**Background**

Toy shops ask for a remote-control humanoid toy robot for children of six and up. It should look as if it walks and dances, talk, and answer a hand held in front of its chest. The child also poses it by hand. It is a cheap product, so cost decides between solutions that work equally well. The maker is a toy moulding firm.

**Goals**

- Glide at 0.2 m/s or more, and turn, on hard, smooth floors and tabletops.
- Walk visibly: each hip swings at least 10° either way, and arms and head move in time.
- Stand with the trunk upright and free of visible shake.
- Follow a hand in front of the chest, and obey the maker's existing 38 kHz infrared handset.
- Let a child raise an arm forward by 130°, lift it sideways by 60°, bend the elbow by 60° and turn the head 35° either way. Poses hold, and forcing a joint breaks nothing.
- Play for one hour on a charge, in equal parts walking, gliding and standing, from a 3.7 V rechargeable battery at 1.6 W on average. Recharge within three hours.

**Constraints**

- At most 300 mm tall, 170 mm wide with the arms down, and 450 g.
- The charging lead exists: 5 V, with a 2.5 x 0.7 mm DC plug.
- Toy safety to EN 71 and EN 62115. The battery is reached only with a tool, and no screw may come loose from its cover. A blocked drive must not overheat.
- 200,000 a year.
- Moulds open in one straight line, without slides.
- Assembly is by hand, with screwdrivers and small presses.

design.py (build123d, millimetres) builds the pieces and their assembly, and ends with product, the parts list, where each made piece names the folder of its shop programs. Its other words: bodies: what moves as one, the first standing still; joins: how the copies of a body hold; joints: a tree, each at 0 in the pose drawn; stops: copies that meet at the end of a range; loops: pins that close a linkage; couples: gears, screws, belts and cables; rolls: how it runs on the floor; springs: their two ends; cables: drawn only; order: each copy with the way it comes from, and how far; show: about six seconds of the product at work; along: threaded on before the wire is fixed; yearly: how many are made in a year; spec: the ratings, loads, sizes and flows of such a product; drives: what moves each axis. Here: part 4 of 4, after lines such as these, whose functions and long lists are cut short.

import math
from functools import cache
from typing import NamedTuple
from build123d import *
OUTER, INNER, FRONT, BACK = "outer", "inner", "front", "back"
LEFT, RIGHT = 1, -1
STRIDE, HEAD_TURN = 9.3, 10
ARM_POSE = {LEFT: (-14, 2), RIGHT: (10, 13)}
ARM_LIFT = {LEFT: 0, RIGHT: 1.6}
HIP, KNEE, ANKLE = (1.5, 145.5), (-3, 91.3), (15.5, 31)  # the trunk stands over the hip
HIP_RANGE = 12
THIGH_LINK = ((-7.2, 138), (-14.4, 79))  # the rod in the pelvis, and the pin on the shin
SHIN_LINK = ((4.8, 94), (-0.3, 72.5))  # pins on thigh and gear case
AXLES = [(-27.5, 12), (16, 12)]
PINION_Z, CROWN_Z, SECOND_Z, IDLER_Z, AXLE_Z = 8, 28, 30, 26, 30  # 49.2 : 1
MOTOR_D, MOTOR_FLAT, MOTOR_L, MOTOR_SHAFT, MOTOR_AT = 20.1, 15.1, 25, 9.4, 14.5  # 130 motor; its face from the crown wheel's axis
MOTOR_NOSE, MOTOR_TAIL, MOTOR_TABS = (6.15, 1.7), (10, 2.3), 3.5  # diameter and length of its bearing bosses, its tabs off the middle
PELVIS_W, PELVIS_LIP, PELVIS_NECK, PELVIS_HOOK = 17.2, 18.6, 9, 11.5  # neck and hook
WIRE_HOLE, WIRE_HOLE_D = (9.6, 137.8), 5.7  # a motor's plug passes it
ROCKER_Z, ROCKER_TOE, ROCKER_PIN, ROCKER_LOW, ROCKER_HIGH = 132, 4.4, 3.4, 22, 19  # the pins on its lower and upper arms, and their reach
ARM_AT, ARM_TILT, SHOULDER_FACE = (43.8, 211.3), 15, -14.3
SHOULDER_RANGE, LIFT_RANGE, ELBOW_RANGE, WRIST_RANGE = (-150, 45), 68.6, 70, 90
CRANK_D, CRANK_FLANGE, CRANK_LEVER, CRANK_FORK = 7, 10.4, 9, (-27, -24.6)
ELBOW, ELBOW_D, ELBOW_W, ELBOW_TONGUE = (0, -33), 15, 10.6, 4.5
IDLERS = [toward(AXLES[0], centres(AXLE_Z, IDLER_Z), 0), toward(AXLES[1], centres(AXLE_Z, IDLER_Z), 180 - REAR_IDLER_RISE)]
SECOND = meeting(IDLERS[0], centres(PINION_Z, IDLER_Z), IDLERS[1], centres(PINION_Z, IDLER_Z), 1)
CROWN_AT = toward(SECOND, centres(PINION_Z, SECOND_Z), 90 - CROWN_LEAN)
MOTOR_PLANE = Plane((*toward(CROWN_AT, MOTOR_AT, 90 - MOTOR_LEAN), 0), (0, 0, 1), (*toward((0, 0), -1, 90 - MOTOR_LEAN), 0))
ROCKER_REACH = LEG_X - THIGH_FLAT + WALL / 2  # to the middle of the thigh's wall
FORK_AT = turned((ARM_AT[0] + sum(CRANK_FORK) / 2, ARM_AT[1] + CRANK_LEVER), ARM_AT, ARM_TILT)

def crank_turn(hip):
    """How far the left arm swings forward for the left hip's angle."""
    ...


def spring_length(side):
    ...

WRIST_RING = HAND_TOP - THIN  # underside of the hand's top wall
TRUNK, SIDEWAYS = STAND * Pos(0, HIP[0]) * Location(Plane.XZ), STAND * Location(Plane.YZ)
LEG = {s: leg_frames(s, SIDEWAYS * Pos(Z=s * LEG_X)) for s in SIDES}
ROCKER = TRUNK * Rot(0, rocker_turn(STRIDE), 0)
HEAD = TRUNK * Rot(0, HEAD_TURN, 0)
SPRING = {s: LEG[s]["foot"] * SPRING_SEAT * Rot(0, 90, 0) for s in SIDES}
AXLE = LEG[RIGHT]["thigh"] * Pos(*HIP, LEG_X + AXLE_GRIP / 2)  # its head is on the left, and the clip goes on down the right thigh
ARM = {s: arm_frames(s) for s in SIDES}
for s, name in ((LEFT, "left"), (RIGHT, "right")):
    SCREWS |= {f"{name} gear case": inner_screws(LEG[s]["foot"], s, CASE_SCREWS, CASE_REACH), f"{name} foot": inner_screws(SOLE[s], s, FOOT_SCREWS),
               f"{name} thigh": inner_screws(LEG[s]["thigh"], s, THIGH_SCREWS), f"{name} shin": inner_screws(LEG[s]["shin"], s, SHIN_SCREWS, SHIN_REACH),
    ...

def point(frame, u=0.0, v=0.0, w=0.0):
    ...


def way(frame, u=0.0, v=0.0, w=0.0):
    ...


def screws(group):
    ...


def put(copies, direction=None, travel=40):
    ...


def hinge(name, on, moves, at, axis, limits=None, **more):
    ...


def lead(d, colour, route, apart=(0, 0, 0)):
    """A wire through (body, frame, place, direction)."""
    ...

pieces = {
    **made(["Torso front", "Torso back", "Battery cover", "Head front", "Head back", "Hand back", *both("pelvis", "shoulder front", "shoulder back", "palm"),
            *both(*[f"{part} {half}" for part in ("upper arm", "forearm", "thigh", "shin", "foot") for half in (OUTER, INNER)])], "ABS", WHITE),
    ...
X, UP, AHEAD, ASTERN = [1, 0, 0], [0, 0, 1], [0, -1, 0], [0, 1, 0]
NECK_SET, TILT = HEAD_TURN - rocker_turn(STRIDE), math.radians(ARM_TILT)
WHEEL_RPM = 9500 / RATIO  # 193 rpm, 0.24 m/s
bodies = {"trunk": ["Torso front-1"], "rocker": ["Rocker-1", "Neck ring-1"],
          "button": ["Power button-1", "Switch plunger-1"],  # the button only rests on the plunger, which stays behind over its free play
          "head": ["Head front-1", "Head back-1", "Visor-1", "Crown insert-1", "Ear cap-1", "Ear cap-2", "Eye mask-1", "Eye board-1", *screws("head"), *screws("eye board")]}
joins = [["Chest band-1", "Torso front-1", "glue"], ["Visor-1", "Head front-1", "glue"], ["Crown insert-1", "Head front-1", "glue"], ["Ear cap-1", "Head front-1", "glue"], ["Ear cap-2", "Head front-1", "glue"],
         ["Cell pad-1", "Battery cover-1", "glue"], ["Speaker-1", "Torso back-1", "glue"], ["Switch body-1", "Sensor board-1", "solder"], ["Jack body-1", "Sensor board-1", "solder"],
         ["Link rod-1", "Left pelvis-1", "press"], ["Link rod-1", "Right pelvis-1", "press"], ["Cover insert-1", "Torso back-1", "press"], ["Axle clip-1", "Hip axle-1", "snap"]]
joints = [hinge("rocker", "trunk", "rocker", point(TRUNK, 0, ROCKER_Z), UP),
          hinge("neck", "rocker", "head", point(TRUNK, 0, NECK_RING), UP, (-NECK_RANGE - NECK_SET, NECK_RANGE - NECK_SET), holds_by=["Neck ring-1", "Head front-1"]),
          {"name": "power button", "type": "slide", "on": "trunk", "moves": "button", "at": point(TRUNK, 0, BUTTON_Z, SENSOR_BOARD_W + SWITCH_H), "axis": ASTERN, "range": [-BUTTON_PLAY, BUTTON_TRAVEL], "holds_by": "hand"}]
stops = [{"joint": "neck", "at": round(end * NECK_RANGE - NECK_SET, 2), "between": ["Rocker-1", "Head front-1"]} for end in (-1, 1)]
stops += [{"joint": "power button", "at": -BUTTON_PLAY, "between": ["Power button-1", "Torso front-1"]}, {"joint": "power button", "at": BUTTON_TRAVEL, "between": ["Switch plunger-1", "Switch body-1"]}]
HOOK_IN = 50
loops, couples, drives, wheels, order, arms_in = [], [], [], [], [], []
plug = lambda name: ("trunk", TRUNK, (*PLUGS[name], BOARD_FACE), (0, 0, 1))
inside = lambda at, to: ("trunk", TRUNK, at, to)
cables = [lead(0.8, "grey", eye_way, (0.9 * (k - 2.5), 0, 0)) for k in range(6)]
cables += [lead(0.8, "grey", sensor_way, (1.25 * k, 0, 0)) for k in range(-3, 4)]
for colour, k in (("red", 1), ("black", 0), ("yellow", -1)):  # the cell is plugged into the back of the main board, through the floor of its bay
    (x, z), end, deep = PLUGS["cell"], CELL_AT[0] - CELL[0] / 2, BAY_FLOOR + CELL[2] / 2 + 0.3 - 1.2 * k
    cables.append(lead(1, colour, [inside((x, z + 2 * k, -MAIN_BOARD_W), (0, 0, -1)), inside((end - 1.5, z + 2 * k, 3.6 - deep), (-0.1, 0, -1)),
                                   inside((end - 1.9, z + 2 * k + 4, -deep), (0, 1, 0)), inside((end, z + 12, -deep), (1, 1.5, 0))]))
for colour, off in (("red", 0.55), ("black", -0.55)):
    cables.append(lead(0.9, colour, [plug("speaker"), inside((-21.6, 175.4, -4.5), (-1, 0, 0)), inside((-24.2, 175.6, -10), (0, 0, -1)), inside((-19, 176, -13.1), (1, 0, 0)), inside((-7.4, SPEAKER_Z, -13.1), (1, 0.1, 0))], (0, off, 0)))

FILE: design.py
for s, side in ((LEFT, "left"), (RIGHT, "right")):
    n, leg, arm = (3 - s) // 2, LEG[s], ARM[s]
    own = lambda *names: [f"{side.title()} {name}-1" for name in names]
    pair = lambda name: [f"{name}-{2 * n - 1}", f"{name}-{2 * n}"]
    shafts, (crank_ring, wrist_ring), (lift_ring, elbow_ring) = [f"Shaft-{4 * n - 3 + k}" for k in range(4)], pair("Peg ring"), pair("Pivot ring")
    crown, second, pinion, motor, rotor = (f"{name}-{n}" for name in ("Crown wheel", "Second gear", "Motor pinion", "Motor", "Motor shaft"))
    bodies |= {f"{side} {name}": copies for name, copies in {
        "crank": [*own("crank"), crank_ring], "shoulder": [*own("shoulder front", "shoulder back", "shoulder panel"), lift_ring, *screws(f"{side} shoulder")],
        "upper arm": [*own("upper arm outer", "upper arm inner"), *screws(f"{side} upper arm")],
        "forearm": [*own("forearm outer", "forearm inner"), f"Cuff-{n}", elbow_ring, wrist_ring, *screws(f"{side} forearm")],
        "hand": [f"Hand back-{n}", *own("palm"), *screws(f"{side} hand")],
        "thigh": [*own("thigh outer", "thigh inner", "thigh panel"), *screws(f"{side} thigh")],
        "shin": [*own("shin outer", "shin inner", "shin panel"), *screws(f"{side} shin")],
        "foot": [*own("foot outer", "foot inner", "gear case outer", "gear case inner"), motor, *screws(f"{side} foot"), *screws(f"{side} gear case")],
        "thigh link": own("thigh link"), "shin link": [f"Shin link-{n}"], "motor": [rotor, pinion], "crown wheel": [crown, shafts[3]], "second gear": [second, shafts[2]]}.items()}
    joins += [[*own(f"{part} panel", f"{part} {half}"), "glue"] for part, half in (("shoulder", FRONT), ("thigh", OUTER), ("shin", OUTER))]
    joins += [[pinion, rotor, "press"], [crown, shafts[3], "press"], [second, shafts[2], "press"]]

    # leg: two links set knee and ankle, so the hips' stops end their travel too, and that of rocker and cranks.
    hip_ends = [end * HIP_RANGE - s * STRIDE for end in (-1, 1)]
    joints += [hinge(f"{side} hip", "trunk", f"{side} thigh", point(leg["thigh"], *HIP), X, hip_ends),
               hinge(f"{side} knee", f"{side} thigh", f"{side} shin", point(leg["shin"], *KNEE), X),
               hinge(f"{side} ankle", f"{side} shin", f"{side} foot", point(leg["foot"], *ANKLE), X),
               hinge(f"{side} thigh link", "trunk", f"{side} thigh link", point(leg["thigh link"]), X),
               hinge(f"{side} shin link", f"{side} thigh", f"{side} shin link", point(leg["shin link"]), X)]
    stops += [{"joint": f"{side} hip", "at": round(end, 2), "between": own("thigh link", "thigh inner")} for end in hip_ends]
    loops += [{"between": [f"{side} thigh link", f"{side} shin"], "at": point(leg["shin"], *THIGH_LINK[1]), "axis": X},
              {"between": [f"{side} shin link", f"{side} foot"], "at": point(leg["foot"], *SHIN_LINK[1]), "axis": X},
              {"between": [f"{side} thigh", "rocker"], "type": "slot", "at": point(ROCKER, s * ROCKER_REACH, ROCKER_Z), "axis": X, "along": way(leg["thigh"], v=ROCKER_REACH, w=s * (HIP[1] - ROCKER_Z))},
              {"between": [f"{side} crank", "rocker"], "type": "slot", "at": point(ROCKER, s * FORK_AT[0], FORK_AT[1]), "axis": way(arm["shoulder"], u=1), "along": way(arm["crank"], u=-math.cos(TILT), w=FORK_AT[0] / CRANK_LEVER + math.sin(TILT))}]

    # foot: motor, crown wheel, second gear, and an idler to each axle
    foot_at, motor_at = leg["foot"], leg["foot"] * Location(MOTOR_PLANE)
    joints += [hinge(f"{side} motor", f"{side} foot", f"{side} motor", point(motor_at), way(motor_at, w=-1)),
               hinge(f"{side} crown wheel", f"{side} foot", f"{side} crown wheel", point(foot_at, *CROWN_AT), X),
               hinge(f"{side} second gear", f"{side} foot", f"{side} second gear", point(foot_at, *SECOND), X)]
    out, inward, steps = [s, 0, 0], [-s, 0, 0], []
    for k, end in enumerate(("front", "rear")):
        wheel, idler, (gear, hub, tyre) = f"{side} {end} wheel", f"{side} {end} idler", (pair(name)[k] for name in ("Axle gear", "Wheel hub", "Tyre"))
        bodies |= {wheel: [shafts[k], gear, hub, tyre], idler: [pair("Idler")[k]]}
        joins += [[gear, shafts[k], "press"], [hub, shafts[k], "press"], [tyre, hub, "press"]]
        joints += [hinge(wheel, f"{side} foot", wheel, point(foot_at, *AXLES[k], s * 5), X), hinge(idler, f"{side} foot", idler, point(foot_at, *IDLERS[k], -s * 5), X)]
        wheels.append([wheel, tyre])
        order.append({"group": wheel, "steps": [put(shafts[k]), put(hub, inward, 25), put(gear, inward, 15), put(tyre, out, 15)]})
    mesh = lambda follows, drive, ratio, *between: {"follows": f"{side} {follows}", "drive": f"{side} {drive}", "ratio": ratio, "between": list(between)}
    couples += [mesh("front idler", "front wheel", -AXLE_Z / IDLER_Z, pair("Idler")[0], pair("Axle gear")[0]), mesh("second gear", "front idler", -IDLER_Z / PINION_Z, second, pair("Idler")[0]),
                mesh("rear idler", "second gear", -PINION_Z / IDLER_Z, pair("Idler")[1], second), mesh("rear wheel", "rear idler", -IDLER_Z / AXLE_Z, pair("Axle gear")[1], pair("Idler")[1]),
                mesh("crown wheel", "second gear", -SECOND_Z / PINION_Z, crown, second), mesh("motor", "crown wheel", -s * CROWN_Z / PINION_Z, pinion, crown)]
    drives.append({"joint": f"{side} front wheel", "by": [motor, rotor], "rated": 0.02, "peak": 0.035, "speed": round(6 * WHEEL_RPM), "brake": False})

    # arm: the crank swings it, and each joint beyond slips on a ring; the wrists' rings, like the neck's, are greased
    axis, slipped, bent = way(arm["shoulder"], u=1), ARM_POSE[s][0] + s * crank_turn(STRIDE), ARM_POSE[s][1]
    settable = [("shoulder", "crank", "shoulder", point(arm["shoulder"], s * SHOULDER_FACE), axis, [a - slipped for a in SHOULDER_RANGE], crank_ring, own("shoulder front")[0], [own("crank", "shoulder back"), own("crank", "shoulder front")]),
                ("arm lift", "shoulder", "upper arm", point(arm["shoulder"]), way(arm["shoulder"], w=s), (-ARM_LIFT[s], LIFT_RANGE - ARM_LIFT[s]), lift_ring, own("upper arm outer")[0], [own("upper arm inner", "shoulder front"), own("upper arm outer", "shoulder back")]),
                ("elbow", "upper arm", "forearm", point(arm["forearm"], *ELBOW), way(arm["forearm"], w=-1), (-bent, ELBOW_RANGE - bent), elbow_ring, own("upper arm inner")[0], [own("forearm outer", "upper arm outer")] * 2),
                ("wrist", "forearm", "hand", point(arm["forearm"], 0, WRIST_RING), way(arm["forearm"], v=1), (-WRIST_RANGE, WRIST_RANGE), wrist_ring, f"Hand back-{n}", [own("forearm outer", "palm")] * 2)]
    joints.append(hinge(f"{side} arm swing", "trunk", f"{side} crank", point(arm["shoulder"], s * SHOULDER_FACE), axis))
    for name, on, moves, at, about, ends, ring, pressed, meets in settable:
        joints.append(hinge(f"{side} {name}", f"{side} {on}", f"{side} {moves}", at, about, ends, holds_by=[ring, pressed]))
        stops += [{"joint": f"{side} {name}", "at": round(end, 2), "between": between} for end, between in zip(ends, meets)]

    hip_wire = (*WIRE_HOLE, s * (PELVIS_W - 1))
    for colour, off, tab in (("red", 0.5, MOTOR_TABS - 0.5), ("black", -0.5, 0.5 - MOTOR_TABS)):
        cables.append(lead(0.9, colour, [plug(f"{side} motor"), inside((s * 9.5, 163.5, -5), (0, -1, 0)), ("trunk", SIDEWAYS, (7, 152, s * 8), (0.1, -1, 0)), ("trunk", SIDEWAYS, (9, 142, s * 9), (0.2, -1, s * 0.3)),
                                         ("trunk", SIDEWAYS, hip_wire, (0, 0, s)), (f"{side} thigh", leg["thigh"], (*WIRE_HOLE, -s * 9), (0, 0, s)), (f"{side} thigh", leg["thigh"], (3.5, 129, -s * 2), (-0.7, -1, 0)),
                                         (f"{side} thigh", leg["thigh"], (-2.5, 117, -s * 2), (-0.2, -1, 0)), (f"{side} thigh", leg["thigh"], (-2, 99, -s * 3.2), (0.2, -1, 0)), (f"{side} thigh", leg["thigh"], (0, 89, -s * 3.6), (0.4, -1, 0)),
                                         (f"{side} shin", leg["shin"], (7, 79.5, -s * 4), (1, -1, 0)), (f"{side} foot", motor_at, (tab, -7.6, -MOTOR_L - 5), (0, -0.4, 1)), (f"{side} foot", motor_at, (tab, -8.6, 2 - MOTOR_L), (0, 0, 1))], (off, 0, 0)))

    arm_in, fore_out, fore_in = way(arm["upper arm"], w=-s), way(arm["forearm"], w=s), way(arm["forearm"], w=-s)
    ahead, astern, downward = way(arm["shoulder"], w=1), way(arm["shoulder"], w=-1), way(arm["forearm"], v=-1)
    order += [{"group": f"{side} motor", "steps": [put([motor, rotor]), put(pinion, way(motor_at, w=1), 10)]},
              {"group": f"{side} second gear", "steps": [put(shafts[2]), put(second, out, 25)]},
              {"group": f"{side} crown wheel", "steps": [put(shafts[3]), put(crown, out, 25)]},
              {"group": f"{side} foot", "steps": [put(own("gear case inner")), put(pair("Idler"), out, 15), *[put(f"@{side} {part}", out, 30) for part in ("front wheel", "rear wheel", "second gear", "motor", "crown wheel")],
                                                  put(f"Shin link-{n}", out, 15), put(own("gear case outer"), out), put(screws(f"{side} gear case"), inward, 15),
                                                  put(own("foot inner"), inward), put(own("foot outer"), out), put(screws(f"{side} foot"), inward, 30), put(own("spring"), way(SPRING[s], w=1), 10)]},
              *[{"group": f"{side} {part} {half}", "steps": [put(own(f"{part} {half}")), put(own(f"{part} panel"), direction, 15)]} for part, half, direction in (("shin", OUTER, out), ("shoulder", FRONT, ahead))],
              {"group": f"{side} leg", "steps": [put(f"@{side} shin outer"), put(own("thigh outer"), inward), put(own("thigh link"), inward), put(f"@{side} foot", inward, 60), put(own("thigh inner"), inward), put(screws(f"{side} thigh"), inward, 25),
                                                 put(own("shin inner"), inward), put(screws(f"{side} shin"), inward, 30)]},
              {"group": f"{side} crank", "steps": [put(own("crank")), put(crank_ring, way(arm["shoulder"], u=s), 10)]},
              {"group": f"{side} arm", "steps": [put(own("forearm outer")), put(own("upper arm outer"), fore_in, 25), put(own("upper arm inner"), arm_in, 25), put(screws(f"{side} upper arm"), arm_in, 20),
                                                 put(elbow_ring, fore_in, 15), put(own("forearm inner"), fore_in, 25), put(screws(f"{side} forearm"), fore_in, 20), put(f"Cuff-{n}", downward, 20), put(wrist_ring, downward, 10),
                                                 put(f"Hand back-{n}", fore_out, 30), put(own("palm"), fore_in, 30), put(screws(f"{side} hand"), fore_in, 20),
                                                 put(f"@{side} shoulder front", ahead, 30), put(f"@{side} crank", astern, 20), put(lift_ring, astern, 15), put(own("shoulder back"), astern, 30), put(screws(f"{side} shoulder"), astern, 20)]}]
    # the crank's fork is hooked under the rocker's pin, and its peg swung down into the back's half of the bearing
    arms_in.append(put(f"@{side} arm", way(arm["crank"] * Rot(-s * HOOK_IN, 0, 0), w=-1), 60) | {"turn": {"at": point(ROCKER, s * FORK_AT[0], FORK_AT[1]), "axis": axis, "angle": -HOOK_IN}})

# Rings are stretched over their flanges and tyres over their hubs. A leg's spring holds the link's hub at one end of the thigh's slot, in view, where the rod is put into it.
# The back lies open with its board while legs, head and arms are laid in and all leads are plugged; the chest goes on last.
FACE, NAPE = way(HEAD, w=1), way(HEAD, w=-1)
order += [{"group": "sensor board", "steps": [put("Sensor board-1"), put(["Switch body-1", "Switch plunger-1"], AHEAD, 10), put(["Jack body-1", "Jack pin-1"], AHEAD, 10)]},
          {"group": "chest", "steps": [put("Torso front-1"), put("Chest band-1", AHEAD, 25), put("Power button-1", ASTERN), put("Sensor baffle-1", ASTERN), put("@sensor board", ASTERN), put(screws("sensor board"), ASTERN)]},
          {"group": "back", "steps": [put("Torso back-1"), put("Cover insert-1", ASTERN, 10), put("Speaker-1", AHEAD), put("Main board-1", AHEAD), put(screws("main board"), AHEAD)]},
          {"group": "face", "steps": [put("Head front-1"), put("Visor-1", FACE), put("Eye mask-1", NAPE), put("Eye board-1", NAPE), put(screws("eye board"), NAPE)]},
          {"group": "head", "steps": [put("Rocker-1"), put("Neck ring-1", UP, 10), put("@face", FACE), put("Head back-1", NAPE), put(screws("head"), NAPE),
                                      put("Ear cap-1", way(HEAD, u=1), 10), put("Ear cap-2", way(HEAD, u=-1), 10), put("Crown insert-1", UP, 15)]},
          {"group": "cover", "steps": [put("Battery cover-1"), put("Cell pad-1", AHEAD, 10)]},
          {"group": "frame", "steps": [put("Left pelvis-1"), put("Link rod-1", [-1, 0, 0], 40), put("@head", [-1, 0, 0]), put("Right pelvis-1", [-1, 0, 0]), put(screws("pelvis"), X, 30),
                                       put("@left leg", X), put("@right leg", [-1, 0, 0]), put("Hip axle-1", X, 85), put("Axle clip-1", way(AXLE, v=1), 10),
                                       put("Left thigh panel-1", X, 15), put("Right thigh panel-1", [-1, 0, 0], 15)]},
          put("@back"), put("@frame", AHEAD, 60), *arms_in, put("@chest", AHEAD, 35), put(screws("torso"), ASTERN),
          put("Cell-1", ASTERN, 20), {"put": ["@cover"], "path": [[0, 0, -2.2], [0, 15, 0]]}, put("Cover screw-1", ASTERN, 15)]

FULL_STRIDE = -2 * STRIDE
product = {
    "name": "Remote-control humanoid toy robot", "yearly": 200000,
    "pieces": pieces, "bodies": bodies, "joins": joins, "joints": joints, "stops": stops, "loops": loops, "couples": couples, "drives": drives, "cables": cables, "order": order,
    "rolls": {"along": AHEAD, "wheels": wheels},
    "springs": [{"copy": f"{side} spring-1", "from": [f"{side.lower()} foot", point(SPRING[s])], "to": [f"{side.lower()} shin", point(SPRING[s], w=spring_length(s))]} for s, side in ((LEFT, "Left"), (RIGHT, "Right"))],
    "show": [{"light": True, "seconds": 0.4},
             {"move": {"left hip": FULL_STRIDE, "roll": 22}, "seconds": 0.7}, {"move": {"left hip": 0, "roll": 44}, "seconds": 0.7}, {"move": {"left hip": FULL_STRIDE, "roll": 66}, "seconds": 0.7},
             {"move": {"left hip": -STRIDE, "roll": 160, "neck": -35}, "seconds": 1.2},
             {"move": {"left shoulder": -100, "left elbow": 45, "left wrist": 70, "right arm lift": 50, "right elbow": 40, "right wrist": -60, "neck": 30}, "seconds": 1.3},
             {"move": {"left shoulder": 0, "left elbow": 0, "left wrist": 0, "left arm lift": 45, "right arm lift": 0, "right shoulder": -90, "neck": 0, "left hip": 0, "roll": 100}, "seconds": 1.3}],
    "spec": {"size": [153, None, 270], "grams": 400, "volts": 3.7, "watts": 1.6, "run_hours": 1, "use": "toy"},
}
